We make research aircraft for university labs and sell them through dealers. Our customers want a small quadcopter with propeller guards that carries their own sensors and runs their own control code.

1. Volume: 300 a year.
2. Payload: 200 g, fixed on top with the user's own M3 screws, clear of the blades.
3. Flight time: 16 minutes of hover without payload, at about 75 W from the battery.
4. Battery: the labs' own three-cell lithium polymer packs, 11.1 V, 2.1 Ah, 25C, 165 g. They measure up to 105 x 35 x 25 mm and have a polarised T connector.
5. Mass ready to fly, without payload: 535 g.
6. Lift at full speed: at least 1.6 times the weight with payload.
7. Width: at most 620 mm over everything, so that it passes lab doors with room to steer.
8. Guards: in level flight a wall must meet the guard before a blade. A level bump at 0.8 m/s with full payload must do no damage.
9. Heading: the pilot must see at a glance which way it faces.
10. Payload connections: 11.1 V at 1 A, and data. No signal plug may fit a wrong socket.
11. User code must run beside our flight code, not replace it.
12. Repair: dealers change a broken guard without taking the motor off, and a damaged arm without soldering, both with hand tools.
13. Use: dry labs and calm days outdoors, taking off from and landing on flat floors.

We have a general workshop with printing, sheet metal, welding, routing, turning and milling. Outside firms do casting, moulding, heat treatment, grinding, plating, anodising and circuit board assembly, and the usual catalogue houses supply standard parts.

The designer's answer:

**Decisions**

1. **What four rotors must lift.** The pieces add up to about 610 g, and I estimate 20 g of wire: 630 g, or 830 g with payload. That weighs 0.83 x 9.81 = 8.1 N, so 1.6 times the weight asks 3.3 N of each rotor. I design the structure for 5 N at each motor. A bump at 0.8 m/s brings 0.5 x 0.83 x 0.8² = 0.27 J.

2. **Propellers as large as the door allows.** Large discs hover on less power. I take 203 mm (8 x 4.5 inch) with opposite motors 340 mm apart. Neighbouring discs clear each other by 170 x √2 - 203 = 37 mm, and the guards span 2 x (170 + 128 + 1.9) = 600 mm. Ten-inch propellers with the same clearances would span about 720 mm.
   - With an assumed thrust coefficient of 0.108, each gives 0.108 x 1.2 x 130² x 0.203⁴ = 3.7 N at 7,800 rpm, 14.8 N in all.
   - Ideal hover power at 630 g is 27.6 W. At an assumed 35% overall efficiency the pack gives 79 W.

3. **The pack lies diagonally between the feet.** On top it would take the payload's place. Along an arm it would reach 52.5 mm from the middle, and the feet start at 27 mm. On the diagonal, the feet's edges leave 37.1 mm for a pack 35 mm wide. If the pack swells or a fin bends, those edges or the board screws' heads could pierce a cell and cause a fire. Two channels of 0.5 mm stainless steel, 35.6 mm wide inside and taped under the centre plate, therefore cover edges and heads. On a pad 1 mm thick, a pack 25 mm thick clears the steel by 0.5 mm. A 2 mm pad would bring it within 0.35 mm of the heads and leave the steel no room. How the channels stand a crash is to be tested.

4. **Four lattice fins are both legs and frame.** Each 1.5 mm aluminium fin runs from the floor to the upper deck, so no separate legs and columns are needed. Battery tray and upper deck tie the fins at screws 55 mm apart in height.
   - A lift of 5 N acts 137 mm outside those screws, so the decks push and pull with 5 x 137 / 55 = 12.5 N.
   - The fin's neck inside the arm's root is 5 mm wide. It sees 12.5 x 41 / (1.5 x 5² / 6) = 82 MPa. Even doubled at the jaw's 1 mm corner, that is 164 MPa; 5052-H32 yields near 190 MPa.
   - The fin's jaw seats under an aluminium cleat, so landing loads go straight into the arm.

5. **Sandwich arms.** Two 0.5 mm phenolic skins on a cedar core make an arm 7 mm thick and about 12 g. Solid laminate of that outline would weigh about 24 g.
   - Where the arm narrows to 12 mm, the skins alone would carry 5 x 100 / 6.5 / (12 x 0.5) = 13 MPa. Phenolic laminate breaks above about 50 MPa.
   - Carbon laminate would be stiffer. Phenolic is strong enough and does not conduct, so a chafed motor lead cannot short through the arm.
   - The price is a first bending mode that I estimate near 50 Hz. Hover lies near 84 Hz, so the rotors pass the mode as they spin up; how hard the arms shake there is to be tested.
   - Solid laminate hard points take the screws' preload, which would crush cedar.

6. **Quarter guards joined by cords.** Four full rings would add about 37 g of rim alone. A quarter rim on three spokes covers each outer side, and taut cords close the gaps, about 26 mm outside the discs in plan.
   - A rim 20 mm further in would stand 8.4 mm outside the blade tips. Stopping 0.27 J in that distance asks 32 N on average, or 64 N at the end of an even rise. I estimate that such a guard buckles at 34 to 54 N when moist, so it would give way first.
   - This rim stands 28.4 mm outside the tips, where an even rise ends at 2 x 0.27 / 0.0284 = 19 N. The spokes are 114 mm long instead of 94, so they buckle at 34 x (94 / 114)² = 23 N or more. But a spoke hit end-on shortens by less than 0.1 mm before it reaches that load, so a bump straight along it still buckles it. At 23 N the craft then stops in 0.27 / 23 = 0.012 m, or 12 mm, short of the blades. Whether the spoke springs back unharmed is to be tested. The model's straight spokes must give way to ones curved in plan, which flex without buckling; their shape is to be worked out.
   - Glass-filled nylon gives the spokes their stiffness. Metal sleeves carry the screws' preload past the nylon.
   - The guards hang under the arms, about 41 mm below the blades. With the rim 20 mm further in, a blade would reach the wall, or a person, first beyond about 11 degrees of lean. The flight code must hold the lean under 25 degrees, where the blade still stands 28.4 x cos 25° - 41 x sin 25° = 8 mm behind the rim.

7. **Direct drive on a bought stator.** A complete motor is the alternative. I buy the wound stator (80 W, 1,000 rpm/V), magnets and bearings and make the rest, so that the base screws straight to the arm and the rotor comes out for cleaning once the motor is unscrewed. We must then balance 1,200 rotors a year.
   - I allow 0.09 N m at 7,800 rpm, the drive's peak rating, as if all 79 W of the hover reached the shafts. That needs 0.09 / 0.00955 = 9.4 A; the controller holds 10 A for 5 s.
   - Hover with payload runs near 5,770 rpm and needs at most 0.09 x (5,770 / 7,800)² = 0.049 N m, against 0.05 rated. That bound leaves almost no reserve, and the rating holds only in the slipstream.
   - I estimate 1.09 T in the air gap. Half a magnet's flux returns through the 1.3 mm steel ring: 1.09 x 5 x 7 / 2 / (1.3 x 9.5) = about 1.5 T; mild steel saturates near 2 T.
   - Lift passes from the shaft's clip through the lower bearing to a shoulder in the base.

8. **Quiet sensors, short leads.** The 18 g autopilot stands on four gel mounts of 0.37 N/mm upright and 0.08 N/mm sideways. It swings at 46 and 21 Hz, well under hover speed. A second processor runs the user's code.
   - Controllers sit under the arms, in the slipstream. The front one lies inside the red sleeve, so its cooling is to be tested. Each arm has one power plug and one signal plug at the power board.
   - Each kind of signal lead has its own number of ways.
   - Four motors at 10 A draw 40 A; the pack gives 2.1 x 25 = 52 A.

9. **A payload seat that bears its screws.** A 3 mm G10 plate lies on four M3 standoffs. Two sunk screws hold it, and two threads stay free for the payload. At 0.5 N m a screw presses the plate with 833 N on 4.8 mm², or 174 MPa, so a soft plastic is out; G10 bears about 400 MPa flatwise. That torque is the limit.

**Making**

- Skins, hard points, centre plate and top plate: routed laminate. They are flat outlines with drilled holes, and need no moulds.
- Arm cores: routed cedar, with the grain along the arm.
- Fins and decks: laser-cut 5052, anodised. Each deck has four bent tabs, with wide holes that take up the bends' scatter.
- Battery shields: laser-cut 304 sheet, bent. The model rounds only the lower corners; the drawing must call for all edges to be rounded, so that they do not cut a pack.
- Cleats: 6061 flat bar, sawn, milled and tapped.
- Motor bases and bells: 6061, turned and milled. Flux rings: turned mild steel. Adapters: turned 7075.
- Shafts: turned 420 stainless, hardened and ground.
- Guards: PA6-GF30, moulded at 1,200 a year. The parting runs through the middle of the round rim and spokes, so two plain mould halves suffice. One mould serves both colours.
- Boards: FR4, from the board assembler.
- Bought: stators, magnets, 683 bearings, propellers, gel mounts, connectors, radios, cords, fasteners and the red sleeve.

**Assembly and service**

1. Bond each arm on a jig between stops.
2. Build each motor. Screw guard and motor to the arm, add the controller and solder its leads.
3. Shrink the red sleeve on the front arm. Fit each arm's cleat and fin.
4. Build the board stack on the centre plate, and tape both battery shields under it.
5. Run each fin into its slot, lift the arm until its dowels are home, and drive four screws.
6. Fit tray and upper deck, plug in the leads, and tie the battery lead to the rear arm.
7. Pull the cords taut and clamp them. Check each motor's direction on a bench supply, then fit propellers and pack.

A guard comes off with one motor screw, one nose screw and its two cord screws; three screws still hold the motor. With the pack out, an arm comes off with its motor and controller once its cords, deck screws, plugs and root screws are undone. On the rear arm the battery lead's tie is cut too.

**Check against the brief**

- Volume: suits these processes; not costed.
- Payload, 200 g on top: met by the seat. Its top lies 80 mm above the floor; the blades turn at about 69 mm, no nearer the middle than 170 - 101.5 = 68.5 mm. Motor heating in loaded hover is to be tested.
- 16 minutes at 75 W: narrowly missed by estimate, and to be tested. I expect 79 W, and 87% of 23.3 Wh then lasts 15.4 minutes. With full payload it is about 10. Parts other than the fins must be lightened until the craft weighs 630 x (75 / 79)^(2/3) = 609 g, which hovers on 75 W. Which parts can lose those 21 g is to be worked out.
- Battery: met at nominal size, but the largest pack has only about 0.3 mm at each side and 0.5 mm above, so a swollen one will not fit. Scatter in the channels' bends, tape and pad could use that up; their tolerances are to be worked out before release.
- Mass, 535 g: missed, at about 630 g. Without guards it is still about 577 g. Would the buyer accept 609 g?
- Lift: 14.8 / 8.1 = 1.83 by estimate; thrust to be tested.
- Width: met, 600 mm.
- Guard before blade: met in level flight, and up to the 25 degrees of lean that the flight code must keep to. By estimate the 0.8 m/s bump still buckles a spoke that it hits end-on, and stops short of the blades; whether the guard springs back unharmed is to be tested. Freedom from damage is thus not shown, and the guard needs the curved spokes.
- Heading: met, by one red arm and by yellow guards on the front and right arms only.
- Payload data: met in hardware, by a seven-way socket.
- Payload supply: met by rating. Fuses are loaded to about 75%, so a steady 1 A asks for 1 / 0.75 = 1.33 A, which a 1 A fuse would miss. The outlet's fuse is rated 1.5 A, and its socket 8 A.
- Wrong signal plugs: missed by estimate, and to be tested. A plug with more ways than the socket is too wide to enter, but a narrower one could enter a wider socket. I know of no series with six keyings that is small enough for the boards' edges, so printed collars on the plugs and gates at the sockets must let only their own kind together. Their shapes are to be worked out. The model that follows lacks them, the lightening and the curved spokes named above, and must not be released without all three.
- User code: met in hardware; the software is to be tested.
- Repairs: met, if the dealer stocks complete arms with motor and controller; parting a motor from its controller needs soldering.
- Landing on flat floors: to be tested; a hard sideways landing may bend a fin. The side load that a foot must bear is to be worked out first.
- Dry labs and calm days: boards and motors are unsealed, which dry use allows; steadiness outdoors is to be tested.

design.py (build123d, millimetres) builds the pieces and their assembly, and ends with product, the parts list, where each made piece names the folder of its shop programs. Its other words: bodies: what moves as one, the first standing still; joins: how the copies of a body hold; joints: a tree, each at 0 in the pose drawn; cables: drawn only; order: each copy with the way it comes from, and how far; show: about six seconds of the product at work; in_place: wound, tied or threaded where it sits; yearly: how many are made in a year; spec: the ratings, loads, sizes and flows of such a product; drives: what moves each axis; tools: tool points with their payload; balances: it walks, flies, swims or balances; tolerances: datums, sizes and fits that matter, by piece. Part 1 of 2:

FILE: design.py
"""Research quadcopter with propeller guards: lattice core, four sandwich arms, four outrunner motors."""
import functools
import math

from build123d import *


# ---------------------------------------------------------------- layout
MOTOR_R = 170
ARM_ANGLES = {"front": 180, "left": 270, "rear": 0, "right": 90}
HANDS = {"front": -1, "left": 1, "rear": -1, "right": 1}  # 1 turns anticlockwise from above
BLADE_ANGLES = {"front": 150, "left": 170, "rear": 150, "right": 170}
DIAGONAL = 45  # the battery lies between the feet
M2, M2_CLEAR, M2_PITCH = 2, 2.4, 0.4
M3, M3_CLEAR, M3_PITCH, M3_SINK = 3, 3.4, 0.5, 6.72
M5, M5_PITCH = 5, 0.8
M2_WASHER, M3_WASHER = (2.2, 5, 0.3), (3.2, 7, 0.5)  # ISO 7089
CLINCH_HOLE = 4.2  # for self-clinching nuts M2.5 and standoffs M3

# ---------------------------------------------------------------- arms
ARM_Z, SKIN_T, BALSA_T = 30, 0.5, 6  # layers of the sandwich, the middle one with its two glue lines
ARM_TOP = ARM_Z + 2 * SKIN_T + BALSA_T
ARM_START, ROOT_END, TAPER_START, BEAM_START = 33, 59, 63, 70
ROOT_W, BEAM_W, PAD_D, NOSE_W, ARM_BLEND = 20, 12, 30, 10, 6
ROOT_ROUND = 6  # the root's inner corners stand back behind the fins' edges, clear of a pack 35 wide
NOSE_X = 18  # guard screw beyond the motor's axis
ROOT_SCREWS, ROOT_DOWEL, ROOT_YS = (38.5, 55.5), 47, (-5.25, 5.25)  # two screws and a dowel on each side of the fin
DOWEL_D, DOWEL_L, DOWEL_HOLE = 2, 12, 2.05  # ISO 2338 m6: pressed in the cleat, bonded in the arm, a slip fit in the centre plate
ROOT_POINT_W, TIP_POINT_W, TIP_POINT_BLEND, POINT_WALL, GLUE_GAP = 5.4, 7, 4, 2, 0.1  # hard points
MOTOR_HOLES = [(9.5, 0), (0, 8), (-9.5, 0), (0, -8)]  # 16 x 19 motor cross
RELIEF_D = 8  # room for the shaft's clip

# ---------------------------------------------------------------- core
FIN_T, FIN_IN, FIN_OUT, FIN_TOP = 1.5, 27, 63, 74
FIN_PLAY = 1  # the fin hangs on the cleat and stands clear above the arm
FIN_LOWER = [(32, 0), (34, 7), (60, 21)]  # foot and lower gusset: out, up
FIN_UPPER = [(47, 60), (34, FIN_TOP)]
FIN_BAYS = [[(29, 39.5), (44.5, 39.5), (29, 65)], [(44.5, 39.5), (45, 59), (29, 65)],
            [(44.5, 39.5), (59, 39.5), (45, 59)]]  # centre lines of the lattice
STRUT_W, FIN_ROUND = 3, 1
LEG_HOLES = [(30, 5), (43, 17)]  # for the longer legs that a load under the tray needs
CLEAT_W, CLEAT_H, CLEAT_T, CLEAT_START, CLEAT_SCREWS = 15, 8, 3, 35, (41, 53)
CLEAT_Z = ARM_Z - 2 * CLEAT_T
DECK_T, DECK_BEND_R, DECK_L, DECK_W, TRAY_Z = 1, 1, 58, 33, 7
TAB_R, TAB_W, TAB_H, TAB_HOLE_Z = 33, 7, 9.5, 6  # the screw heads stand back from the battery behind the fins' edges
DECK_SCREW_D, TAB_HOLE_D = 2.5, 3.1  # the wide hole takes up the bend's and the arm's scatter
DECK_WINDOW_D, DECK_WINDOW_R = 10, 9.5
POST_X, POST_Y, TOP_POST_H, TRAY_POST_H, TRAY_POST_THREAD = 21.5, 5.5, 4, 6, 4  # payload pattern, M3 on 43 x 11, on both decks
KEY_NOTCH_D = 5  # lets a straight key reach the board stack's screws
PLATE_T, PLATE_WAIST, PLATE_HOLE_D, PLATE_SLOT_W = 1.5, 30, 24, 2
PLATE_TOP = ARM_TOP + PLATE_T
TOP_L, TOP_W, TOP_T, TOP_ROUND = 53, 21, 3, 3
TOP_Z = FIN_TOP - DECK_T + TOP_POST_H

# ---------------------------------------------------------------- motor
MOTOR_D, MOTOR_H = 28, 19
BASE_T, BASE_NOTCH_R, BASE_NOTCH_AT = 3.5, 6, 13.5
SHOULDER_D, TUBE_D, TUBE_TOP, TUBE_BORE = 11, 9, 12.5, 6
BEARING_BORE, BEARING_D, BEARING_W, INNER_RING_D, OUTER_RING_BORE = 3, 7, 3, 4.3, 4.6  # size 683 ZZ
BALL_D, BALL_PLAY = 1.2, 0.04
BEARING_ZS = (0, TUBE_TOP - BEARING_W)
BEARING_SEAT_D = BEARING_D + 0.02  # a slip fit with retaining compound, which leaves the bearing its play
LEAD_IN = 0.3
STATOR_D, STATOR_Z, STATOR_H, STATOR_YOKE_D, TEETH, TOOTH_W, SHOE_T, SHOE_ANGLE = 22.7, 6, 6, 12, 9, 2.2, 1, 31
COIL_FROM, COIL_TO, COIL_T, COIL_HEAD = 6.6, 9.9, 1.2, 1.7
RING_WALL, RING_Z, RING_TOP = 1.3, 5, 14.5  # the wall returns half the flux of each magnet below the knee of the steel
RING_BORE = MOTOR_D - 2 * RING_WALL
MAGNETS, MAGNET_W, MAGNET_Z, MAGNET_H, AIR_GAP, BOND = 12, 5, 5.5, 7, 0.25, 0.04
MAGNET_TOP = MAGNET_Z + MAGNET_H
SKIRT_BORE, COMB_Z, POCKET_W = 23.6, MAGNET_TOP - 1, MAGNET_W + 0.1  # the bell's skirt ends in a comb, with a pocket for each magnet
BELL_Z, BELL_RIM_TOP, BELL_CROWN_D, BELL_HUB_D, BELL_HUB_Z, BELL_BOSS_D = 16, 17, 14, 8, 13, 4.2
SPIGOT_D, BELL_BORE = RING_BORE + 0.03, 2.97  # both pressed
VENTS, VENT_R, VENT_W, VENT_ANGLE = 3, 8.5, 6, 50
SHAFT_D, SHAFT_Z, SHAFT_TOP = BEARING_BORE - 0.01, -2.5, 24.5  # slides through the bearings
CLIP_D, CLIP_T, CLIP_Z, GROOVE_D, GROOVE_W = 6, 0.6, -1, 2.3, 0.65  # DIN 6799 size 2.3
SHIM_D, SHIM_T = 4.4, 0.3  # chosen at assembly to leave 0.1 of end play
FLAT_X, FLAT_L, SET_SCREW_Z, SET_SCREW_D, SET_SCREW_PITCH, SET_SCREW_L = 1, 3.2, 22, 2.5, 0.45, 3
ADAPTER_D, ADAPTER_BORE, ADAPTER_DEPTH, SEAT_D, SEAT_T, SEAT_Z = 8, 3.01, 6.3, 11, 1.5, 27
THREAD_Z, STUD_TOP = 32, 41

# ---------------------------------------------------------------- propeller, 8 x 4.5 inch
PROP_D, PROP_PITCH, HUB_D, HUB_H, HUB_BORE, WASHER_T = 203, 114, 13, 6, 5.1, 1
BLADE_LAND, BLADE_CAMBER, BLADE_STEEPEST, DRAFT = 0.6, 0.05, 27, 1
# radius, width in plan, thickness, height of the leading edge, share of the full pitch and camber
BLADE_ROWS = [(4, 9, 3.6, HUB_H / 2, 0), (13, 11.5, 2.8, 4.6, 0.6), (26, 17, 2.1, 5.2, 1), (40, 21.5, 1.8, 5.2, 1), (55, 22.5, 1.6, 5.1, 1),
              (70, 20.5, 1.4, 5.1, 1), (84, 17, 1.2, 5.1, 1), (95, 12, 1, 5.1, 1), (PROP_D / 2, 6, 0.8, 5, 1)]
CHORD_SPOTS = (0, 0.1, 0.3, 0.55, 0.8, 1)

# ---------------------------------------------------------------- guards
GUARD_R, GUARD_HALF, RIM_D, SPOKE_ROOT_D, SPOKE_TIP_D = 128, 45, 3.8, 4.2, 3.5
GUARD_HUB = [(4.5, 7.5), (11, 14.5), (23, 5)]  # one side of the fan from which the spokes spring
GUARD_HUB_T, GUARD_HUB_ROUND, SPOKE_FROM, EYE_D, EYE_T = 4.4, 1, 14, 6.5, 4
GUARD_Z = ARM_Z - GUARD_HUB_T / 2
TONGUE_W, GUARD_PILOT_BORE, PEG_D, PEG_H, GUARD_PLAY = 9.4, 4.6, 2.4, 2, 0.15  # a pilot in the arm's relief and two pegs beside its nose
GUARD_SCREWS = [MOTOR_HOLES[0], (NOSE_X, 0)]
LIMITER_DS, LIMITER_H, LIMITER_GRIP, LIMITER_WALL = (5, 4), 5, 0.04, 1.5  # metal sleeves carry the preload of both screws past the nylon
CORD_D, CORD_TAIL = 1.2, 7
CORD_L = MOTOR_R * math.sqrt(2)

# ---------------------------------------------------------------- electrics
BOARD_W, BOARD_T, BOARD_ROUND, BOARD_HOLE = 52, 1.2, 2, 3.2
STACK_R = 30.5 / math.sqrt(2)  # M3 on a 30.5 mm square
SPACER_D, SPACER_H = 6, 4.5
DAMPER_D, DAMPER_H, DAMPER_FOOT, DAMPER_THREAD, DAMPER_STUD = 6, 9, 3.9, 3.4, 6
GEL_D, GEL_H = 5, 4.6  # the 18 g autopilot swings at 21 Hz sideways and 46 Hz upright; the rotors hover at 84 Hz
POWER_Z = PLATE_TOP + SPACER_H
POWER_TOP = POWER_Z + BOARD_T
PILOT_Z = POWER_TOP + DAMPER_H
PILOT_TOP = PILOT_Z + BOARD_T
POWER_SOCKET_Y, BUS_SOCKET_Y, SOCKET_BACK = -11.5, 8.2, 0.8
POWER_SOCKET, POWER_NOSE, POWER_PLUG = (6, 9.9, 5), (6, 8.8, 4), (10, 10.2, 5)  # XT30PW-F and XT30U-M
POWER_PINS, POWER_PIN_HOLE = [(-8.05, 2.5), (-8.05, -2.5)], 1.9  # minus, plus
POWER_PEGS, POWER_PEG_HOLE, PIN_PLAY = [(-3.05, 5.5), (-3.05, -5.5)], 1, 0.3
OUTLET_Y = -22.2  # the payload's supply, beside the rear arm's
OUTLET, OUTLET_PITCH, OUTLET_CAVITY, OUTLET_RAMP = (8.46, 5.94, 4), 2.5, (6, 2, 2.4), (2, 2, 0.8)  # Molex Nano-Fit 105313, two ways
OUTLET_PIN_X, OUTLET_PIN, OUTLET_PIN_HOLE, OUTLET_PEG_X, OUTLET_PEG_HOLE, OUTLET_TAIL = -10.38, 0.6, 1.2, -3.2, 1.7, 3
OUTLET_YS = (OUTLET_PITCH / 2, -OUTLET_PITCH / 2)  # minus, plus
SIGNAL_PITCH, SIGNAL_ENDS, SIGNAL_L, SIGNAL_H, SIGNAL_ROOF = 1.25, 4.5, 4.05, 4.25, 2.9  # JST GH
SIGNAL_NOSE_L, SIGNAL_NOSE_H, SIGNAL_WALL, SIGNAL_PLUG_L = 3, 1.8, 1, 2.7
LATCH_W, LATCH_T, LATCH_BARB, LATCH_RAMP, LATCH_CATCH, LATCH_ROOT, LATCH_PLAY = 2, 0.4, 0.4, 1, -2.5, 2.2, 0.1
PLUG_GRIP = 0.04
BATTERY_PADS, BATTERY_HOLE = [(22.3, 15), (22.3, 22.8)], 2.4
GYRO_W, GYRO_H, GYRO_T, GYRO_BACK, GYRO_ALONG = 17, 15, 1, 24.5, 13.5
HEADER_PITCH, HEADER_PINS, HEADER_PIN, HEADER_HOLE, HEADER_UP, HEADER_OUT = 2, 4, 0.5, 0.8, 1.8, 4.2
ESC_R, ESC_FROM, ESC_TO, ESC_W, ESC_T, ESC_TAPE_L, TAPE_T = 96, -32, 28, 18, 1, 54, 1.5
ESC_Z = ARM_Z - TAPE_T
ESC_FACE = ESC_Z - ESC_T
ESC_INLET_X, ESC_PHASE_X, ESC_SUPPLY_YS, ESC_PHASE_YS, ESC_BUS_YS = -26.5, 25.5, (6.3, 2.6), (-5.4, 0, 5.4), (-1.5, -3, -4.5)
ESC_SUPPLY_HOLE, ESC_PHASE_HOLE, ESC_BUS_HOLE = 1.5, 1.1, 0.6
TIE_W, TIE_T, TIE_HEAD = 2.5, 0.9, (4, 4, 2.4)
SUPPLY_TIE_X, TIE_X, LEAD_TIE_R, MAIN_TIE_R = -29.7, 20.5, 134, 61.3
SLEEVE_FROM, SLEEVE_TO, SLEEVE_Z, SLEEVE_T, SLEEVE_ROUND = 70, 124, 24, 0.3, 2
BATTERY, BATTERY_ROUND, BATTERY_PAD = (102, 34, 23), 3, (36, 28, 1)
BATTERY_Z = TRAY_Z + DECK_T + BATTERY_PAD[2]
SHIELD_L, SHIELD_W, SHIELD_H, SHIELD_T, SHIELD_BEND_R, SHIELD_R = 12, 36.6, 26, 0.5, 0.5, 17.5  # between the battery and the fins' edges and screw heads
SHIELD_TAPE, KEY_HOLE_D = (10, 18, 2), 2.6
STRAP_W, STRAP_T = 16, 1.2
T_PLUG_AT, T_PLUG_DROOP = (86, 15, 16), 10
T_PLUG, T_SOCKET, T_BLADE, T_POLE = (7, 13, 8), (15, 13, 8), (8, 4, 1.2), 3
BALANCE_PLUG, BALANCE_LEAD, BATTERY_LEAD_Y, BATTERY_LOOP = (7.5, 12.3, 4.1), 12, 8, 28  # JST XH, four ways
RADIO, RECEIVER, RECEIVER_OFF, MODULE_TAPE = (27.6, 24.4, 2.2), (33, 20, 9), 9, (26, 16, 0.6)
PHASE_D, SUPPLY_D, SIGNAL_D, MAIN_D = 1.4, 2.1, 1.5, 3.4
RIBBON_T, LINK_SLACK = 0.9, 9  # limp leads leave the autopilot free on its dampers
ANTENNA_D, ANTENNA_L = 0.8, 30  # a quarter wave at 2.4 GHz, clear of the metal deck

ON = (Align.CENTER, Align.CENTER, Align.MIN)
UNDER = (Align.CENTER, Align.CENTER, Align.MAX)
BEHIND = (Align.MAX, Align.CENTER, Align.CENTER)
AHEAD = (Align.MIN, Align.CENTER, Align.CENTER)


def polar(radius, angle):
    return radius * math.cos(math.radians(angle)), radius * math.sin(math.radians(angle))


def spot(place, *point):
    """A point of a placed piece, in the frame that it is placed in."""
    return tuple((place * Pos(*point)).position)


def board_edge(angle, along, z=0):
    """Where a socket's mouth lies on the edge of a board of the stack."""
    return Rot(0, 0, angle) * Pos(BOARD_W / 2 - SOCKET_BACK, along, z)


# ---------------------------------------------------------------- places
ARMS = [Rot(0, 0, a) for a in ARM_ANGLES.values()]
MOTORS = [arm * Pos(MOTOR_R, 0, ARM_TOP) for arm in ARMS]
ROTORS = [motor * Rot(0, 0, BLADE_ANGLES[n] - ARM_ANGLES[n]) for n, motor in zip(ARM_ANGLES, MOTORS)]
GUARDS = [arm * Pos(MOTOR_R, 0, GUARD_Z) for arm in ARMS]
LIMITERS = [[guard * Pos(*p, GUARD_HUB_T / 2 - LIMITER_H) for guard in GUARDS] for p in GUARD_SCREWS]
GUARD_EYES = [polar(GUARD_R, GUARD_HALF), polar(GUARD_R, -GUARD_HALF)]
STACK_HOLES = [polar(STACK_R, a) for a in ARM_ANGLES.values()]
ROOT_HOLES = [(x, y) for x in ROOT_SCREWS for y in ROOT_YS]
ROOT_DOWELS = [(ROOT_DOWEL, y) for y in ROOT_YS]
FLIP = Rot(180, 0, 0)
TRAY, UPPER_DECK = Pos(0, 0, TRAY_Z), Pos(0, 0, FIN_TOP) * FLIP
ALONG_BATTERY, ACROSS_BATTERY = Rot(0, 0, DIAGONAL), Rot(0, 0, -DIAGONAL)
SHIELDS = [Rot(0, 0, DIAGONAL + turn) * Pos(SHIELD_R, 0, ARM_TOP - SHIELD_TAPE[2]) for turn in (0, 180)]
TOP_PLATE = ACROSS_BATTERY * Pos(0, 0, TOP_Z)
TOP_SCREWS, PAYLOAD_HOLES = [(POST_X, POST_Y), (-POST_X, -POST_Y)], [(POST_X, -POST_Y), (-POST_X, POST_Y)]
POSTS = [spot(ALONG_BATTERY, *p)[:2] for p in TOP_SCREWS + PAYLOAD_HOLES]
TABS = [(0, 1), (90, -1), (180, 1), (270, -1)]  # the fin's direction, and the side of it that the tab lies on
TAB_HOLES = [deck * Rot(0, 0, a) * Pos(TAB_R, 0, TAB_HOLE_Z) * Rot(-90 * side, 0, 0) for deck in (TRAY, UPPER_DECK) for a, side in TABS]
POWER_SOCKETS = [board_edge(a, POWER_SOCKET_Y, POWER_TOP) for a in ARM_ANGLES.values()]
PAYLOAD_OUTLET = board_edge(ARM_ANGLES["rear"], OUTLET_Y, POWER_TOP)
WAYS = {"Signal": 3, "Receiver": 4, "Radio": 5, "Link": 6, "Payload data": 7, "Programming": 9}
SOCKETS = {"Signal": [board_edge(a, BUS_SOCKET_Y, POWER_TOP) for a in ARM_ANGLES.values()],
           "Receiver": [board_edge(180, 10, PILOT_TOP)],
           "Radio": [board_edge(270, 9.5, PILOT_TOP)],
           "Link": [board_edge(90, 18.4, z) for z in (POWER_TOP, PILOT_TOP)],
           "Payload data": [board_edge(180, -11, PILOT_TOP)],
           "Programming": [board_edge(270, -12, PILOT_TOP)]}
T_CONNECTOR = Pos(*T_PLUG_AT) * Rot(0, T_PLUG_DROOP, 0)
GYROS = [Pos(GYRO_BACK, GYRO_ALONG, PILOT_TOP) * Rot(0, 0, -90) * Rot(90, 0, 0), Pos(GYRO_ALONG, GYRO_BACK, PILOT_TOP) * Rot(90, 0, 0)]
HEADER_XS = [(k - (HEADER_PINS - 1) / 2) * HEADER_PITCH for k in range(HEADER_PINS)]
BALANCE_AT = ALONG_BATTERY * Pos((BATTERY[0] + BALANCE_PLUG[0]) / 2 + BALANCE_LEAD, BATTERY_LEAD_Y, BATTERY_Z + BATTERY[2] / 2)
RADIO_AT = ACROSS_BATTERY * Pos(0, 0, FIN_TOP + MODULE_TAPE[2])
RECEIVER_AT = ACROSS_BATTERY * Pos(0, -RECEIVER_OFF, FIN_TOP - DECK_T - MODULE_TAPE[2] - RECEIVER[2])


# ---------------------------------------------------------------- shared features
def half_section(points):
    """The half section of a round piece, from (radius, height) corners."""
    with BuildSketch(Plane.XZ) as section:
        Polygon(*points, align=None)
    return section.sketch


def sector(inner, outer, angle):
    """A piece of a ring, centred on +x."""
    with BuildSketch() as piece:
        Circle(outer)
        Circle(inner, mode=Mode.SUBTRACT)
        Polygon((0, 0), polar(2 * outer, -angle / 2), polar(2 * outer, angle / 2), align=None, mode=Mode.INTERSECT)
    return piece.sketch


def make_ring(bore, outside, height):
    with BuildPart() as ring:
        Cylinder(outside / 2, height, align=ON)
        Hole(bore / 2)
    return ring.part


def make_pad(length, width, height, corner=2):
    with BuildPart() as pad:
        with BuildSketch():
            RectangleRounded(length, width, corner)
        extrude(amount=height)
    return pad.part


# ---------------------------------------------------------------- core
def fin_window(bay):
    with BuildSketch() as window:
        Polygon(*bay, align=None)
        offset(amount=-STRUT_W / 2, kind=Kind.INTERSECTION)
        fillet(window.vertices(), FIN_ROUND)
    return window.sketch


def make_core_fin():
    """Lattice fin with a foot, and a jaw whose lower edge seats under the cleat."""
    windows = [fin_window(bay) for bay in FIN_BAYS]
    low, high = ARM_Z - CLEAT_T, ARM_TOP + FIN_PLAY
    jaw = [(FIN_OUT, low), (ARM_START - FIN_ROUND, low), (ARM_START - FIN_ROUND, high), (FIN_OUT, high)]
    with BuildPart() as fin:
        with BuildSketch() as outline:
            Polygon((FIN_IN, 0), *FIN_LOWER, *jaw, *FIN_UPPER, (FIN_IN, FIN_TOP), align=None)
            fillet(outline.vertices(), FIN_ROUND)
            add(windows, mode=Mode.SUBTRACT)
        extrude(amount=FIN_T)
        with Locations((TAB_R, TRAY_Z + TAB_HOLE_Z), (TAB_R, FIN_TOP - TAB_HOLE_Z)):
            Hole(CLINCH_HOLE / 2)
        with Locations(*[(x, CLEAT_Z) for x in CLEAT_SCREWS], *LEG_HOLES):
            Hole(M2_CLEAR / 2)
    return fin.part


def deck_floor(reach):
    """The deck in plan; its four fingers end at reach from the fins' middle planes."""
    near, far = TAB_R - TAB_W / 2, TAB_R + TAB_W / 2
    flank, end = DECK_W / math.sqrt(2), DECK_L / math.sqrt(2)
    root = near - flank
    side = [(near, root), (near, reach), (far, reach), (far, end - far)]
    half = side + [(y, x) for x, y in reversed(side)]
    with BuildSketch() as floor:
        Polygon(*half, *[(-x, -y) for x, y in half], align=None)
        with PolarLocations(DECK_WINDOW_R, 2, DIAGONAL):
            Circle(DECK_WINDOW_D / 2, mode=Mode.SUBTRACT)
        with Locations(*POSTS):
            Circle(CLINCH_HOLE / 2, mode=Mode.SUBTRACT)
        with Locations(*STACK_HOLES):
            Circle(KEY_NOTCH_D / 2, mode=Mode.SUBTRACT)
    return floor.sketch


def make_core_deck():
    """Ties the four fins: the battery tray, and upside down the upper deck."""
    face = FIN_T / 2
    bend = DECK_BEND_R + DECK_T
    with BuildPart() as tab:
        with BuildSketch(Plane.YZ.offset(TAB_R)):
            with Locations((face + bend, bend)):
                Circle(bend)
                Circle(DECK_BEND_R, mode=Mode.SUBTRACT)
                Rectangle(bend, bend, align=Align.MAX, mode=Mode.INTERSECT)
            with Locations((face, bend)):
                Rectangle(DECK_T, TAB_H - bend, align=Align.MIN)
        extrude(amount=TAB_W / 2, both=True)
        with Locations(Plane.XZ * Pos(TAB_R, TAB_HOLE_Z)):
            Hole(TAB_HOLE_D / 2)
    tabs = {1: tab.part, -1: mirror(tab.part, Plane.XZ)}
    floor = deck_floor(face + bend)
    with BuildPart() as deck:
        extrude(floor, DECK_T)
        for angle, side in TABS:
            add(tabs[side], rotation=(0, 0, angle))
    return deck.part


def make_centre_plate():
    """Holds the arms square and carries the boards."""
    finger = [(PLATE_WAIST, -ROOT_W / 2), (ROOT_END, -ROOT_W / 2), (ROOT_END, ROOT_W / 2), (PLATE_WAIST, ROOT_W / 2)]
    with BuildPart() as plate:
        with BuildSketch() as outline:
            Polygon(*[spot(arm, *p)[:2] for arm in ARMS for p in finger], align=None)
            fillet(outline.vertices().group_by(lambda v: round(math.hypot(v.X, v.Y)))[0], ARM_BLEND)
            fillet(outline.vertices().group_by(lambda v: round(math.hypot(v.X, v.Y)))[-1], BOARD_ROUND)
            with PolarLocations(ROOT_END, len(ARMS)):
                SlotCenterToCenter(2 * (ROOT_END - FIN_IN), PLATE_SLOT_W, mode=Mode.SUBTRACT)
            fillet(outline.vertices().filter_by(lambda v: abs(math.hypot(v.X, v.Y) - ROOT_END) < 0.1), FIN_ROUND)  # leads the fins in
        extrude(amount=PLATE_T)
        Hole(PLATE_HOLE_D / 2)
        with Locations(*STACK_HOLES):
            Hole(M3_CLEAR / 2)
        with Locations(*[spot(arm, *p) for arm in ARMS for p in ROOT_HOLES]):
            Hole(M2_CLEAR / 2)
        with Locations(*[spot(arm, *p) for arm in ARMS for p in ROOT_DOWELS]):
            Hole(DOWEL_HOLE / 2)
    return plate.part


def make_battery_shield():
    """Channel that keeps two fins' edges and two screw heads off the battery; a key passes its holes, a head does not."""
    along, across = polar(STACK_R, DIAGONAL)
    with BuildPart() as shield:
        with BuildSketch(Plane.YZ):
            RectangleRounded(SHIELD_W, 2 * SHIELD_H, SHIELD_BEND_R + SHIELD_T)
            RectangleRounded(SHIELD_W - 2 * SHIELD_T, 2 * (SHIELD_H - SHIELD_T), SHIELD_BEND_R, mode=Mode.SUBTRACT)
            Rectangle(SHIELD_W, SHIELD_H, align=(Align.CENTER, Align.MAX), mode=Mode.SUBTRACT)
        extrude(amount=SHIELD_L / 2, both=True)
        fillet(shield.edges().filter_by(Axis.Y).group_by(Axis.Z)[0], FIN_ROUND)
        with Locations((along - SHIELD_R, across), (along - SHIELD_R, -across)):
            Hole(KEY_HOLE_D / 2)
    return shield.part


def make_arm_cleat():
    """Tapped seat under the arm's root, which carries the dowels; the fin is screwed to its rib."""
    with BuildPart() as cleat:
        with BuildSketch(Plane.YZ.offset(CLEAT_START)):
            with Locations((0, ARM_Z)):
                Rectangle(CLEAT_W, CLEAT_T, align=(Align.CENTER, Align.MAX))
            with Locations((FIN_T / 2, ARM_Z)):
                Rectangle(CLEAT_T, CLEAT_H, align=(Align.MIN, Align.MAX))
        extrude(amount=ROOT_END - CLEAT_START)
        with Locations(*[(*p, ARM_Z) for p in ROOT_HOLES], *[Plane.XZ * Pos(x, CLEAT_Z) for x in CLEAT_SCREWS]):
            Hole(M2 / 2)
        with Locations(*[(*p, ARM_Z) for p in ROOT_DOWELS]):
            Hole(DOWEL_D / 2)
    return cleat.part


def make_top_plate():
    """The payload's seat, of white laminate that bears the preload on the standoffs' ends: two sunk screws hold it, and two holes lead to free threads."""
    with BuildPart() as plate:
        with BuildSketch():
            RectangleRounded(TOP_L, TOP_W, TOP_ROUND)
        extrude(amount=TOP_T)
        with Locations(*[(*p, TOP_T) for p in TOP_SCREWS]):
            CounterSinkHole(M3_CLEAR / 2, M3_SINK / 2, counter_sink_angle=90)
        with Locations(*PAYLOAD_HOLES):
            Hole(M3_CLEAR / 2)
    return plate.part


# ---------------------------------------------------------------- arm
def arm_outline():
    side = [(ARM_START, ROOT_W / 2), (TAPER_START, ROOT_W / 2), (BEAM_START, BEAM_W / 2), (MOTOR_R, BEAM_W / 2)]
    with BuildSketch() as outline:
        Polygon(*[(x, -y) for x, y in side], *reversed(side), align=None)
        with Locations((MOTOR_R, 0)):
            Circle(PAD_D / 2)
        with Locations((MOTOR_R + NOSE_X / 2, 0)):
            SlotCenterToCenter(NOSE_X, NOSE_W)
        fillet(outline.vertices().filter_by(lambda v: abs(math.hypot(v.X - MOTOR_R, v.Y) - PAD_D / 2) < 0.01), ARM_BLEND)
        fillet(outline.vertices().group_by(Axis.X)[0], ROOT_ROUND)
    return outline.sketch


def root_point_outline(y=0, gap=0):
    with BuildSketch() as outline:
        with Locations((ROOT_DOWEL, y)):
            SlotCenterToCenter(ROOT_SCREWS[1] - ROOT_SCREWS[0], ROOT_POINT_W + 2 * gap)
    return outline.sketch


def tip_point_outline(gap=0):
    """A cross under the four legs of the motor's base, with a nose for the guard's screw."""
    nose = NOSE_W - 2 * (POINT_WALL - gap)
    with BuildSketch() as outline:
        with Locations((MOTOR_R, 0)):
            for hole in MOTOR_HOLES[:2]:
                SlotCenterPoint((0, 0), hole, TIP_POINT_W + 2 * gap)
        fillet(outline.vertices().sort_by_distance((MOTOR_R, 0))[:len(MOTOR_HOLES)], TIP_POINT_BLEND - gap)
        with Locations((MOTOR_R + NOSE_X / 2, 0)):
            SlotCenterToCenter(NOSE_X, nose)
        fillet(outline.vertices().filter_by(lambda v: abs(abs(v.Y) - nose / 2) < 0.01).group_by(Axis.X)[0], ARM_BLEND - gap)
    return outline.sketch


def drill_root(rows):
    with Locations(*[(x, y) for x in ROOT_SCREWS for y in rows]):
        Hole(M2_CLEAR / 2)
    with Locations(*[(ROOT_DOWEL, y) for y in rows]):
        Hole(DOWEL_HOLE / 2)


def drill_tip():
    with Locations((MOTOR_R, 0)):
        Hole(RELIEF_D / 2)
        with Locations(*MOTOR_HOLES):
            Hole(M3_CLEAR / 2)
        with Locations((NOSE_X, 0)):
            Hole(M2_CLEAR / 2)


def make_arm_skin():
    outline = arm_outline()
    with BuildPart() as skin:
        extrude(outline, SKIN_T)
        drill_root(ROOT_YS)
        drill_tip()
    return skin.part


def make_arm_core():
    outline, windows = arm_outline(), [*[root_point_outline(y, GLUE_GAP) for y in ROOT_YS], tip_point_outline(GLUE_GAP)]
    with BuildPart() as core:
        extrude(outline, BALSA_T)
        for window in windows:
            extrude(window, BALSA_T, mode=Mode.SUBTRACT)
    return core.part


def make_root_hard_point():
    """Solid laminate, which bears the screws' preload and the dowel."""
    outline = root_point_outline()
    with BuildPart() as point:
        extrude(outline, BALSA_T)
        drill_root([0])
    return point.part


def make_tip_hard_point():
    """Solid laminate under the heads of the motor's and the guard's screws."""
    outline = tip_point_outline()
    with BuildPart() as point:
        extrude(outline, BALSA_T)
        drill_tip()
    return point.part


# ---------------------------------------------------------------- motor
def make_motor_base():
    """Cross foot with the tube that carries the stator outside and two 683 bearings inside."""
    seat, lower, upper = BEARING_SEAT_D / 2, BEARING_ZS[0] + BEARING_W, BEARING_ZS[1]
    section = half_section([
        (seat + LEAD_IN, 0), (MOTOR_D / 2, 0), (MOTOR_D / 2, BASE_T), (SHOULDER_D / 2, BASE_T), (SHOULDER_D / 2, STATOR_Z), (TUBE_D / 2, STATOR_Z),
        (TUBE_D / 2, TUBE_TOP - LEAD_IN), (TUBE_D / 2 - LEAD_IN, TUBE_TOP), (seat + LEAD_IN, TUBE_TOP), (seat, TUBE_TOP - LEAD_IN),
        (seat, upper), (TUBE_BORE / 2, upper), (TUBE_BORE / 2, lower), (seat, lower), (seat, LEAD_IN)])
    with BuildPart() as base:
        revolve(section, Axis.Z)
        with PolarLocations(BASE_NOTCH_AT, len(MOTOR_HOLES), DIAGONAL):
            Hole(BASE_NOTCH_R)
        with Locations(*MOTOR_HOLES):
            Hole(M3 / 2)
    return base.part


def make_stator_core():
    shoe = sector(STATOR_D / 2 - SHOE_T, STATOR_D / 2, SHOE_ANGLE)
    with BuildPart() as core:
        with BuildSketch(Plane.XY.offset(STATOR_Z)):
            Circle(STATOR_YOKE_D / 2)
            with PolarLocations(0, TEETH):
                Rectangle((STATOR_D - SHOE_T) / 2, TOOTH_W, align=(Align.MIN, Align.CENTER))
                add(shoe)
            Circle((TUBE_D + BOND) / 2, mode=Mode.SUBTRACT)
        extrude(amount=STATOR_H)
    return core.part


def make_stator_winding():
    """Nine coils, and the wires that link them under the stack."""
    with BuildPart() as coil:
        with BuildSketch(Plane.YZ.offset(COIL_FROM)):
            with Locations((0, STATOR_Z + STATOR_H / 2)):
                RectangleRounded(TOOTH_W + 2 * COIL_T, STATOR_H + 2 * COIL_HEAD, COIL_HEAD)
                Rectangle(TOOTH_W, STATOR_H, mode=Mode.SUBTRACT)
        extrude(amount=COIL_TO - COIL_FROM)
    with BuildPart() as winding:
        with BuildSketch(Plane.XY.offset(STATOR_Z - COIL_T)):
            Circle(COIL_FROM + 1.5 * COIL_T)
            Circle(COIL_FROM + COIL_T / 2, mode=Mode.SUBTRACT)
        extrude(amount=COIL_T / 2)
        with PolarLocations(0, TEETH):
            add(coil.part)
    return winding.part


def make_rotor_bell():
    """Vented bell; the pockets of its comb set each magnet's place and height."""
    bore = BELL_BORE / 2
    section = half_section([
        (bore, TUBE_TOP), (BELL_BOSS_D / 2, TUBE_TOP), (BELL_BOSS_D / 2, BELL_HUB_Z), (BELL_HUB_D / 2, BELL_HUB_Z), (BELL_HUB_D / 2, BELL_Z),
        (SKIRT_BORE / 2, BELL_Z), (SKIRT_BORE / 2, COMB_Z), (SPIGOT_D / 2 - LEAD_IN, COMB_Z), (SPIGOT_D / 2, COMB_Z + LEAD_IN), (SPIGOT_D / 2, RING_TOP),
        (MOTOR_D / 2, RING_TOP), (MOTOR_D / 2, BELL_RIM_TOP), (BELL_CROWN_D / 2, MOTOR_H), (bore + LEAD_IN, MOTOR_H), (bore, MOTOR_H - LEAD_IN)])
    vent = CenterArc((0, 0), VENT_R, -VENT_ANGLE / 2, VENT_ANGLE)
    with BuildPart() as bell:
        revolve(section, Axis.Z)
        with BuildSketch():
            with PolarLocations(0, VENTS):
                SlotArc(vent, VENT_W)
        extrude(amount=MOTOR_H, mode=Mode.SUBTRACT)
        with BuildSketch(Plane.XY.offset(COMB_Z)):
            with PolarLocations(SKIRT_BORE / 2, MAGNETS):
                Rectangle(MOTOR_D - SKIRT_BORE, POCKET_W)
        extrude(amount=MAGNET_TOP - COMB_Z, mode=Mode.SUBTRACT)
    return bell.part


def make_flux_ring():
    with BuildPart() as ring:
        with BuildSketch(Plane.XY.offset(RING_Z)):
            Circle(MOTOR_D / 2)
            Circle(RING_BORE / 2, mode=Mode.SUBTRACT)
        extrude(amount=RING_TOP - RING_Z)
    return ring.part


def make_magnet():
    """An arc with parallel flanks, magnetised through its thickness."""
    arc = sector(STATOR_D / 2 + AIR_GAP, (RING_BORE - BOND) / 2, 360 / MAGNETS)
    with BuildPart() as magnet:
        with BuildSketch(Plane.XY.offset(MAGNET_Z)):
            add(arc)
            Rectangle(MOTOR_D, MAGNET_W, mode=Mode.INTERSECT)
        extrude(amount=MAGNET_H)
    return magnet.part


def make_motor_shaft():
    with BuildPart() as shaft:
        with Locations((0, 0, SHAFT_Z)):
            Cylinder(SHAFT_D / 2, SHAFT_TOP - SHAFT_Z, align=ON)
        chamfer(shaft.edges().filter_by(GeomType.CIRCLE), LEAD_IN)
        with BuildSketch(Plane.XY.offset(CLIP_Z)):
            Circle(SHAFT_D)
            Circle(GROOVE_D / 2, mode=Mode.SUBTRACT)
        extrude(amount=GROOVE_W, mode=Mode.SUBTRACT)
        with Locations((FLAT_X, 0, SET_SCREW_Z)):  # the flat's upper shoulder keeps the adapter from lifting off
            Box(SHAFT_D, SHAFT_D, FLAT_L, align=AHEAD, mode=Mode.SUBTRACT)
    return shaft.part


def make_propeller_adapter():
    bore, nose = ADAPTER_BORE / 2, 2 * LEAD_IN
    section = half_section([
        (bore + LEAD_IN, MOTOR_H), (ADAPTER_D / 2, MOTOR_H), (ADAPTER_D / 2, SEAT_Z - SEAT_T), (SEAT_D / 2, SEAT_Z - SEAT_T), (SEAT_D / 2, SEAT_Z),
        (M5 / 2, SEAT_Z), (M5 / 2, STUD_TOP - nose), (M5 / 2 - nose, STUD_TOP), (0, STUD_TOP),
        (0, MOTOR_H + ADAPTER_DEPTH), (bore, MOTOR_H + ADAPTER_DEPTH), (bore, MOTOR_H + LEAD_IN)])
    with BuildPart() as adapter:
        revolve(section, Axis.Z)
        with BuildSketch(Plane.YZ):
            with Locations((0, SET_SCREW_Z)):
                Circle(SET_SCREW_D / 2)
        extrude(amount=ADAPTER_D, mode=Mode.SUBTRACT)
    return adapter.part


# ---------------------------------------------------------------- propeller
def camber_point(row, share, hand):
    """The point of a blade's middle surface at a share of the chord behind the leading edge."""
    radius, width, _, nose, twist = row
    slope = twist * min(PROP_PITCH / (2 * math.pi * radius), math.tan(math.radians(BLADE_STEEPEST)))
    return Vector(radius, hand * width * (0.5 - share), nose - width * share * (slope - 4 * twist * BLADE_CAMBER * (1 - share)))


def blade_section(row, hand):
    """A cambered aerofoil, thickest at a third of its chord, with a land on both edges."""
    halves = [Vector(0, 0, BLADE_LAND + (row[2] - BLADE_LAND) * 2.6 * math.sqrt(s) * (1 - s)) / 2 for s in CHORD_SPOTS]
    back, face = ([camber_point(row, s, hand) + h * side for s, h in zip(CHORD_SPOTS, halves)] for side in (1, -1))
    return Face(Wire([Edge.make_spline(back, parameters=list(CHORD_SPOTS)), Edge.make_line(back[-1], face[-1]),
                      Edge.make_spline(face, parameters=list(CHORD_SPOTS)), Edge.make_line(face[0], back[0])]))


@functools.cache
def make_propeller_ccw():
    blade = loft([blade_section(row, 1) for row in BLADE_ROWS])
    waist, ends = HUB_D / 2, HUB_D / 2 - HUB_H / 2 * math.tan(math.radians(DRAFT))
    hub = half_section([(0, 0), (ends, 0), (waist, HUB_H / 2), (ends, HUB_H), (0, HUB_H)])
    with BuildPart() as propeller:
        revolve(hub, Axis.Z)
        with PolarLocations(0, 2):
            add(blade)
        Hole(HUB_BORE / 2)
    return propeller.part


def make_propeller_cw():
    other_hand = mirror(make_propeller_ccw(), Plane.XZ)
    with BuildPart() as propeller:
        add(other_hand)
    return propeller.part


# ---------------------------------------------------------------- guard
def make_peg(d):
    top = d / 2 - PEG_H * math.tan(math.radians(DRAFT))
    section = half_section([(0, 0), (d / 2, 0), (top, PEG_H - LEAD_IN), (top - LEAD_IN, PEG_H), (0, PEG_H)])
    with BuildPart() as peg:
        revolve(section, Axis.Z)
    return peg.part


def make_guard():
    """A quarter rim on three spokes, with an eye for the cord at each end; z = 0 is the parting."""
    pilot, peg = make_peg(RELIEF_D - 2 * GUARD_PLAY), make_peg(PEG_D)
    with BuildPart() as guard:
        with BuildSketch() as fan:
            Polygon(*[(x, -y) for x, y in GUARD_HUB], *reversed(GUARD_HUB), align=None)
            fillet(fan.vertices(), GUARD_HUB_ROUND)
        extrude(amount=GUARD_HUB_T / 2, both=True, taper=2 * DRAFT)
        with BuildSketch():
            SlotCenterPoint((TONGUE_W / 2, 0), (0, 0), TONGUE_W)
        extrude(amount=GUARD_HUB_T / 2, both=True, taper=2 * DRAFT)
        with Locations((0, 0, GUARD_HUB_T / 2)):
            add(pilot)
            with Locations((NOSE_X, 0)), GridLocations(0, NOSE_W + PEG_D + 2 * GUARD_PLAY, 1, 2):
                add(peg)
        with BuildSketch(Plane.XY.offset(-GUARD_HUB_T / 2)):
            for place, d in zip(GUARD_SCREWS, LIMITER_DS):
                with Locations(place):
                    Circle(d / 2 + LIMITER_WALL)
        extrude(amount=GUARD_HUB_T - LIMITER_H, taper=2 * DRAFT)
        with BuildSketch():
            with Locations(*GUARD_EYES):
                Circle(EYE_D / 2)
        extrude(amount=EYE_T / 2, both=True, taper=2 * DRAFT)
        with BuildSketch(Plane.XZ.rotated((0, 0, -GUARD_HALF))):
            with Locations(Pos(GUARD_R, 0) * Rot(0, 0, 90)):
                Circle(RIM_D / 2)
        revolve(axis=Axis.Z, revolution_arc=2 * GUARD_HALF)
        for angle in (-GUARD_HALF, 0, GUARD_HALF):
            with Locations(Rot(0, 0, angle) * Pos(SPOKE_FROM, 0) * Rot(0, 90, 0)):
                Cone(SPOKE_ROOT_D / 2, SPOKE_TIP_D / 2, GUARD_R - SPOKE_FROM, align=ON)
        Hole(GUARD_PILOT_BORE / 2)
        for place, d in zip(GUARD_SCREWS, LIMITER_DS):
            with Locations(place):
                Hole((d - LIMITER_GRIP) / 2)
        with Locations(*GUARD_EYES):
            Hole(M2_CLEAR / 2)
    return guard.part


def make_guard_cord():
    """Line with one spliced eye; its other end is pulled taut, wound round the screw and clamped under the washer."""
    with BuildPart() as cord:
        with BuildSketch(Plane.YZ):
            Circle(CORD_D / 2 - 0.05)
        extrude(amount=CORD_L + CORD_TAIL)
        with Locations((0, 0), (CORD_L, 0)):
            Cylinder(M2_CLEAR / 2 + CORD_D, CORD_D)
            Hole(M2_CLEAR / 2)
    return cord.part


# ---------------------------------------------------------------- boards
def make_motor_controller():
    with BuildPart() as board:
        with BuildSketch():
            with Locations(((ESC_FROM + ESC_TO) / 2, 0)):
                RectangleRounded(ESC_TO - ESC_FROM, ESC_W, BOARD_ROUND / 2)
        extrude(amount=ESC_T)
        with Locations(*[(ESC_INLET_X, y) for y in ESC_SUPPLY_YS]):
            Hole(ESC_SUPPLY_HOLE / 2)
        with Locations(*[(ESC_PHASE_X, y) for y in ESC_PHASE_YS]):
            Hole(ESC_PHASE_HOLE / 2)
        with Locations(*[(ESC_INLET_X, y) for y in ESC_BUS_YS]):
            Hole(ESC_BUS_HOLE / 2)
    return board.part


def stack_outline():
    with BuildSketch() as outline:
        RectangleRounded(BOARD_W, BOARD_W, BOARD_ROUND)
        with Locations(*STACK_HOLES):
            Circle(BOARD_HOLE / 2, mode=Mode.SUBTRACT)
    return outline.sketch


def make_power_board():
    outline = stack_outline()
    with BuildPart() as board:
        extrude(outline, BOARD_T)
        with Locations(*BATTERY_PADS):
            Hole(BATTERY_HOLE / 2)
        with Locations(*[spot(socket, *pin)[:2] for socket in POWER_SOCKETS for pin in POWER_PINS]):
            Hole(POWER_PIN_HOLE / 2)
        with Locations(*[spot(socket, *peg)[:2] for socket in POWER_SOCKETS for peg in POWER_PEGS]):
            Hole(POWER_PEG_HOLE / 2)
        for x, d in ((OUTLET_PIN_X, OUTLET_PIN_HOLE), (OUTLET_PEG_X, OUTLET_PEG_HOLE)):
            with Locations(*[spot(PAYLOAD_OUTLET, x, y)[:2] for y in OUTLET_YS]):
                Hole(d / 2)
    return board.part


def make_autopilot_board():
    outline = stack_outline()
    with BuildPart() as board:
        extrude(outline, BOARD_T)
        with Locations(*[spot(gyro, x, 0, HEADER_OUT)[:2] for gyro in GYROS for x in HEADER_XS]):
            Hole(HEADER_HOLE / 2)
    return board.part


def make_gyro_board():
    with BuildPart() as board:
        with BuildSketch():
            Rectangle(GYRO_W, GYRO_H, align=(Align.CENTER, Align.MIN))
        extrude(amount=GYRO_T)
        with Locations(*[(x, HEADER_UP) for x in HEADER_XS]):
            Hole(HEADER_HOLE / 2)
    return board.part


# ---------------------------------------------------------------- bought electrics
def make_angle_header():
    """2 mm right-angle pin header, in the gyro board's frame."""
    tail = 0.8
    with BuildPart() as header:
        with Locations((0, HEADER_UP + HEADER_PITCH / 2, GYRO_T)):
            Box(HEADER_PINS * HEADER_PITCH, HEADER_UP + HEADER_PITCH / 2, HEADER_PITCH, align=(Align.CENTER, Align.MAX, Align.MIN))
        with Locations(*[(x, HEADER_UP + HEADER_PIN / 2, HEADER_OUT + HEADER_PIN / 2) for x in HEADER_XS]):
            Box(HEADER_PIN, HEADER_PIN, HEADER_OUT + tail, align=(Align.CENTER, Align.MAX, Align.MAX))
            Box(HEADER_PIN, HEADER_UP + BOARD_T + tail, HEADER_PIN, align=(Align.CENTER, Align.MAX, Align.MAX))
    return header.part


def keyed_nose(width, height, z):
    """The section that a plug and its socket share; two cut corners key it."""
    with BuildSketch(Plane.YZ) as section:
        with Locations((0, z)):
            Rectangle(width, height)
        chamfer(section.vertices().group_by(Axis.Y)[0], height / 4)
    return section.sketch


def make_power_socket():
    nose = keyed_nose(POWER_NOSE[1] + PLUG_GRIP, POWER_NOSE[2] + PLUG_GRIP, POWER_SOCKET[2] / 2)
    with BuildPart() as socket:
        Box(*POWER_SOCKET, align=(Align.MAX, Align.CENTER, Align.MIN))
        extrude(nose, POWER_NOSE[0])
        with Locations(*[(*p, POWER_SOCKET[2] / 2) for p in POWER_PINS]):
            Cylinder((POWER_PIN_HOLE - PIN_PLAY) / 2, POWER_SOCKET[2], align=UNDER)
            Box(POWER_SOCKET[0], POWER_PIN_HOLE, POWER_PIN_HOLE, align=AHEAD)
        with Locations(*[(*p, POWER_SOCKET[2] / 2) for p in POWER_PEGS]):
            Cylinder((POWER_PEG_HOLE - PIN_PLAY) / 2, POWER_SOCKET[2], align=UNDER)
            Box(2 * POWER_PEG_HOLE, 1.5 * POWER_PEG_HOLE, POWER_PEG_HOLE)
    return socket.part


def make_power_plug():
    mouth = keyed_nose(*POWER_NOSE[1:], POWER_SOCKET[2] / 2)
    with BuildPart() as plug:
        with Locations((0, 0, POWER_SOCKET[2] / 2)):
            Box(*POWER_PLUG, align=AHEAD)
        fillet(plug.edges().filter_by(Axis.X), 1)
        extrude(mouth, POWER_NOSE[0], mode=Mode.SUBTRACT)
    return plug.part


def make_payload_outlet():
    """Right-angle header: a keyed cavity, a pin and a peg for each pole, and a ramp for the plug's latch."""
    middle, (ramp_l, ramp_w, ramp_h) = OUTLET[2] / 2, OUTLET_RAMP
    cavity = keyed_nose(*OUTLET_CAVITY[1:], middle)
    with BuildPart() as socket:
        Box(*OUTLET, align=(Align.MAX, Align.CENTER, Align.MIN))
        with Locations(*[(OUTLET_PIN_X - OUTLET_PIN / 2, y, middle) for y in OUTLET_YS]):
            Box(-OUTLET_PIN_X, OUTLET_PIN, OUTLET_PIN, align=AHEAD)
            Box(OUTLET_PIN, OUTLET_PIN, middle + OUTLET_TAIL, align=(Align.MIN, Align.CENTER, Align.MAX))
        for y in OUTLET_YS:
            extrude(Pos(0, y) * cavity, -OUTLET_CAVITY[0], mode=Mode.SUBTRACT)
        with Locations(*[(OUTLET_PEG_X, y) for y in OUTLET_YS]):
            Cylinder((OUTLET_PEG_HOLE - PIN_PLAY) / 2, OUTLET_TAIL, align=UNDER)
        with BuildSketch(Plane.XZ):
            with Locations((-ramp_l, OUTLET[2])):
                Polygon((0, 0), (ramp_l, 0), (0, ramp_h), align=None)
        extrude(amount=ramp_w / 2, both=True)
    return socket.part


def signal_width(kind):
    return (WAYS[kind] - 1) * SIGNAL_PITCH + SIGNAL_ENDS


def signal_nose(kind):
    return keyed_nose(signal_width(kind) - 2 * SIGNAL_WALL, SIGNAL_NOSE_H, SIGNAL_ROOF / 2)


def make_signal_socket(kind):
    mouth = signal_nose(kind)
    with BuildPart() as socket:
        Box(SIGNAL_L, signal_width(kind), SIGNAL_H, align=(Align.MAX, Align.CENTER, Align.MIN))
        extrude(mouth, -SIGNAL_NOSE_L, mode=Mode.SUBTRACT)
        with Locations((0, 0, SIGNAL_ROOF)):
            Box(2 * SIGNAL_L, signal_width(kind) - 2 * SIGNAL_WALL, SIGNAL_H, align=ON, mode=Mode.SUBTRACT)
        with BuildSketch(Plane.XZ):
            Polygon((LATCH_CATCH, SIGNAL_ROOF), (LATCH_CATCH + LATCH_RAMP, SIGNAL_ROOF), (LATCH_CATCH, SIGNAL_ROOF + LATCH_BARB), align=None)
        extrude(amount=LATCH_W / 2, both=True)
    return socket.part


def make_signal_plug(kind):
    """Its latch hooks behind the socket's ramp; a thumb on the tail lets it go."""
    nose = signal_nose(kind)
    hook, low = LATCH_CATCH - LATCH_PLAY, SIGNAL_ROOF + LATCH_PLAY
    under, tail = low + LATCH_BARB, 2 * LATCH_ROOT
    with BuildPart() as plug:
        extrude(nose, -SIGNAL_NOSE_L)
        Box(SIGNAL_PLUG_L, signal_width(kind) - SIGNAL_WALL, SIGNAL_ROOF, align=(Align.MIN, Align.CENTER, Align.MIN))
        with BuildSketch(Plane.XZ):
            Polygon((hook, low), (hook, under), (tail, under), (tail, under + LATCH_T), (hook - LATCH_RAMP, under + LATCH_T), (hook - LATCH_RAMP, under), align=None)
            with Locations((LATCH_ROOT, SIGNAL_ROOF)):
                Rectangle(LATCH_T, under - SIGNAL_ROOF, align=Align.MIN)
        extrude(amount=LATCH_W / 2, both=True)
    return plug.part


def t_blades(mode, grip=0):
    with Locations(Pos(0, T_POLE), Pos(0, -T_POLE) * Rot(90, 0, 0)):
        Box(T_BLADE[0], T_BLADE[1] + grip, T_BLADE[2] + grip, align=AHEAD, mode=mode)


def make_battery_plug():
    with BuildPart() as plug:
        Box(*T_PLUG, align=BEHIND)
        fillet(plug.edges().filter_by(Axis.X), 1)
        t_blades(Mode.ADD, PLUG_GRIP)
    return plug.part


def make_battery_socket():
    with BuildPart() as socket:
        Box(*T_SOCKET, align=AHEAD)
        fillet(socket.edges().filter_by(Axis.X), 1)
        t_blades(Mode.SUBTRACT)
    return socket.part


def make_case(size, corner):
    with BuildPart() as case:
        Box(*size, align=ON)
        fillet(case.edges(), corner)
    return case.part


def make_module(size, corner, side):
    """A radio module with its wire antenna on one flank."""
    case = make_case(size, corner)
    with BuildPart() as module:
        add(case)
        with BuildSketch(Plane.XZ):
            with Locations((0, size[2] / 2)):
                Circle(ANTENNA_D / 2)
        extrude(amount=-side * (size[1] / 2 + ANTENNA_L))
    return module.part


def make_battery_strap():
    """Round the pack and the tray."""
    height = BATTERY_Z + BATTERY[2] - TRAY_Z
    with BuildPart() as strap:
        with BuildSketch(Plane.YZ) as loop:
            Rectangle(BATTERY[1], height, align=(Align.CENTER, Align.MIN))
            fillet(loop.vertices().group_by(Axis.Y)[-1], BATTERY_ROUND)
            inside = fillet(loop.vertices().group_by(Axis.Y)[0], (BATTERY[1] - DECK_W) / 2)
            offset(amount=STRAP_T)
            add(inside, mode=Mode.SUBTRACT)
        extrude(amount=STRAP_W / 2, both=True)
    return strap.part

def make_tie(side, other_side=None):
    """A cable tie drawn round the arm and what lies on it: (half width, height) corners, downward; the head lies on the first side."""
    (y0, z0), (y1, z1) = side[:2]
    with BuildPart() as tie:
        with BuildSketch(Plane.YZ):
            inside = Polygon(*reversed(side), *[(-y, z) for y, z in other_side or side], align=None)
            offset(amount=TIE_T)
            add(inside, mode=Mode.SUBTRACT)
        extrude(amount=TIE_W / 2, both=True)
        with Locations(Pos(0, y0, z0) * Rot(math.degrees(math.atan2(z1 - z0, y1 - y0)), 0, 0) * Pos(0, TIE_T, TIE_T / 3)):
            Box(*TIE_HEAD[:2], TIE_HEAD[2] - TIE_T / 2, align=(Align.CENTER, Align.MIN, Align.MIN))
    return tie.part


def make_front_sleeve():
    """Shrunk over the front arm, its controller and the controller tie."""
    width, height = ESC_W + 2 * TIE_T, ARM_TOP + TIE_T - SLEEVE_Z
    with BuildPart() as sleeve:
        with BuildSketch(Plane.YZ.offset(SLEEVE_FROM)):
            with Locations((0, SLEEVE_Z + height / 2)):
                RectangleRounded(width + 2 * SLEEVE_T, height + 2 * SLEEVE_T, SLEEVE_ROUND + SLEEVE_T)
                RectangleRounded(width, height, SLEEVE_ROUND, mode=Mode.SUBTRACT)
        extrude(amount=SLEEVE_TO - SLEEVE_FROM)
    return sleeve.part


# ---------------------------------------------------------------- standard parts
def make_damper():
    """A column of soft gel between a tapped hexagon foot and a cap with a stud."""
    foot, cap = hexagon(DAMPER_D, 0), hexagon(DAMPER_D, DAMPER_H)
    with BuildPart() as damper:
        extrude(foot, DAMPER_FOOT)
        extrude(cap, DAMPER_FOOT + GEL_H - DAMPER_H)
        Cylinder(GEL_D / 2, DAMPER_H, align=ON)
        Cylinder(M3 / 2, DAMPER_THREAD, align=ON, mode=Mode.SUBTRACT)
        with Locations((0, 0, DAMPER_H)):
            Cylinder(M3 / 2, DAMPER_STUD, align=ON)
    return damper.part


def make_inner_ring():
    ring = make_ring(BEARING_BORE, INNER_RING_D, BEARING_W)
    with BuildPart() as inner:
        add(ring)
        with Locations((0, 0, BEARING_W / 2)):
            Torus((BEARING_BORE + BEARING_D) / 4, BALL_D / 2 + BALL_PLAY, mode=Mode.SUBTRACT)
    return inner.part


def make_outer_ring():
    ring = make_ring(OUTER_RING_BORE, BEARING_D, BEARING_W)
    with BuildPart() as outer:
        add(ring)
        with Locations((0, 0, BEARING_W / 2)):
            Torus((BEARING_BORE + BEARING_D) / 4, BALL_D / 2)
    return outer.part


def make_dowel():
    with BuildPart() as dowel:
        Cylinder(DOWEL_D / 2, DOWEL_L, align=ON)
        chamfer(dowel.edges().filter_by(GeomType.CIRCLE), DOWEL_D / 10)
    return dowel.part


def make_clinch_nut():
    with BuildPart() as nut:
        Cylinder(6.3 / 2, 1.5, align=ON)
        Cylinder(CLINCH_HOLE / 2, 0.9, align=UNDER)
        Hole(DECK_SCREW_D / 2)
    return nut.part


def make_blind_standoff():
    """Its closed head keeps a long screw out of the battery."""
    with BuildPart() as standoff:
        Cylinder(CLINCH_HOLE / 2, TRAY_POST_H, align=ON)
        with Locations((0, 0, TRAY_POST_H)):
            Hole(M3 / 2, TRAY_POST_THREAD)
    return standoff.part


def hexagon(across_flats, z):
    with BuildSketch(Plane.XY.offset(z)) as outline:
        RegularPolygon(across_flats / 2, 6, major_radius=False)
    return outline.sketch


def make_screw(d, length, head, key, sink=0):
    """head: the corners of its half section, from the bearing face up; sink: the depth of a countersunk head."""
    top, tip = head[-1][1], 0.12 * d
    section = half_section([(0, -length), (d / 2 - tip, -length), (d / 2, tip - length), (d / 2, -sink), *head, (0, top)])
    socket = hexagon(key, top)
    with BuildPart() as screw:
        revolve(section, Axis.Z)
        extrude(socket, -1.1, mode=Mode.SUBTRACT)
    return screw.part


def make_cap_screw(length):
    return make_screw(M2, length, [(1.9, 0), (1.9, 1.8), (1.75, 2)], 1.5)  # ISO 4762


def make_button_screw(length):
    return make_screw(M3, length, [(2.85, 0), (2.85, 0.25), (2.6, 0.66), (2, 1.25), (1.3, 1.65)], 2)  # ISO 7380


def make_deck_screw():
    return make_screw(DECK_SCREW_D, 5, [(2.35, 0), (2.35, 0.2), (2.15, 0.55), (0.95, 1.4)], 1.5)  # ISO 7380


def make_sunk_screw():
    return make_screw(M3, 6, [(M3_SINK / 2, 0)], 2, (M3_SINK - M3) / 2)  # ISO 10642


def make_set_screw():
    return make_screw(SET_SCREW_D, SET_SCREW_L, [(1, 0)], 1.3)  # ISO 4026


def make_plain_nut(d, across_flats, height):
    flats = hexagon(across_flats, 0)  # ISO 4032
    with BuildPart() as nut:
        extrude(flats, height)
        Hole(d / 2)
    return nut.part


def make_lock_nut(d, across_flats, body, height):
    flats = hexagon(across_flats, 0)  # ISO 7040 for M5, ISO 10511 for M2
    with BuildPart() as nut:
        extrude(flats, body)
        with Locations((0, 0, body)):
            Cone(0.47 * across_flats, 0.4 * across_flats, height - body, align=ON)
        Hole(d / 2)
    return nut.part


def make_e_clip():
    with BuildPart() as clip:
        with BuildSketch():
            Circle(CLIP_D / 2)
            Circle(GROOVE_D / 2, mode=Mode.SUBTRACT)
            Rectangle(CLIP_D, 0.85 * GROOVE_D, align=(Align.MIN, Align.CENTER), mode=Mode.SUBTRACT)
        extrude(amount=CLIP_T)
    return clip.part
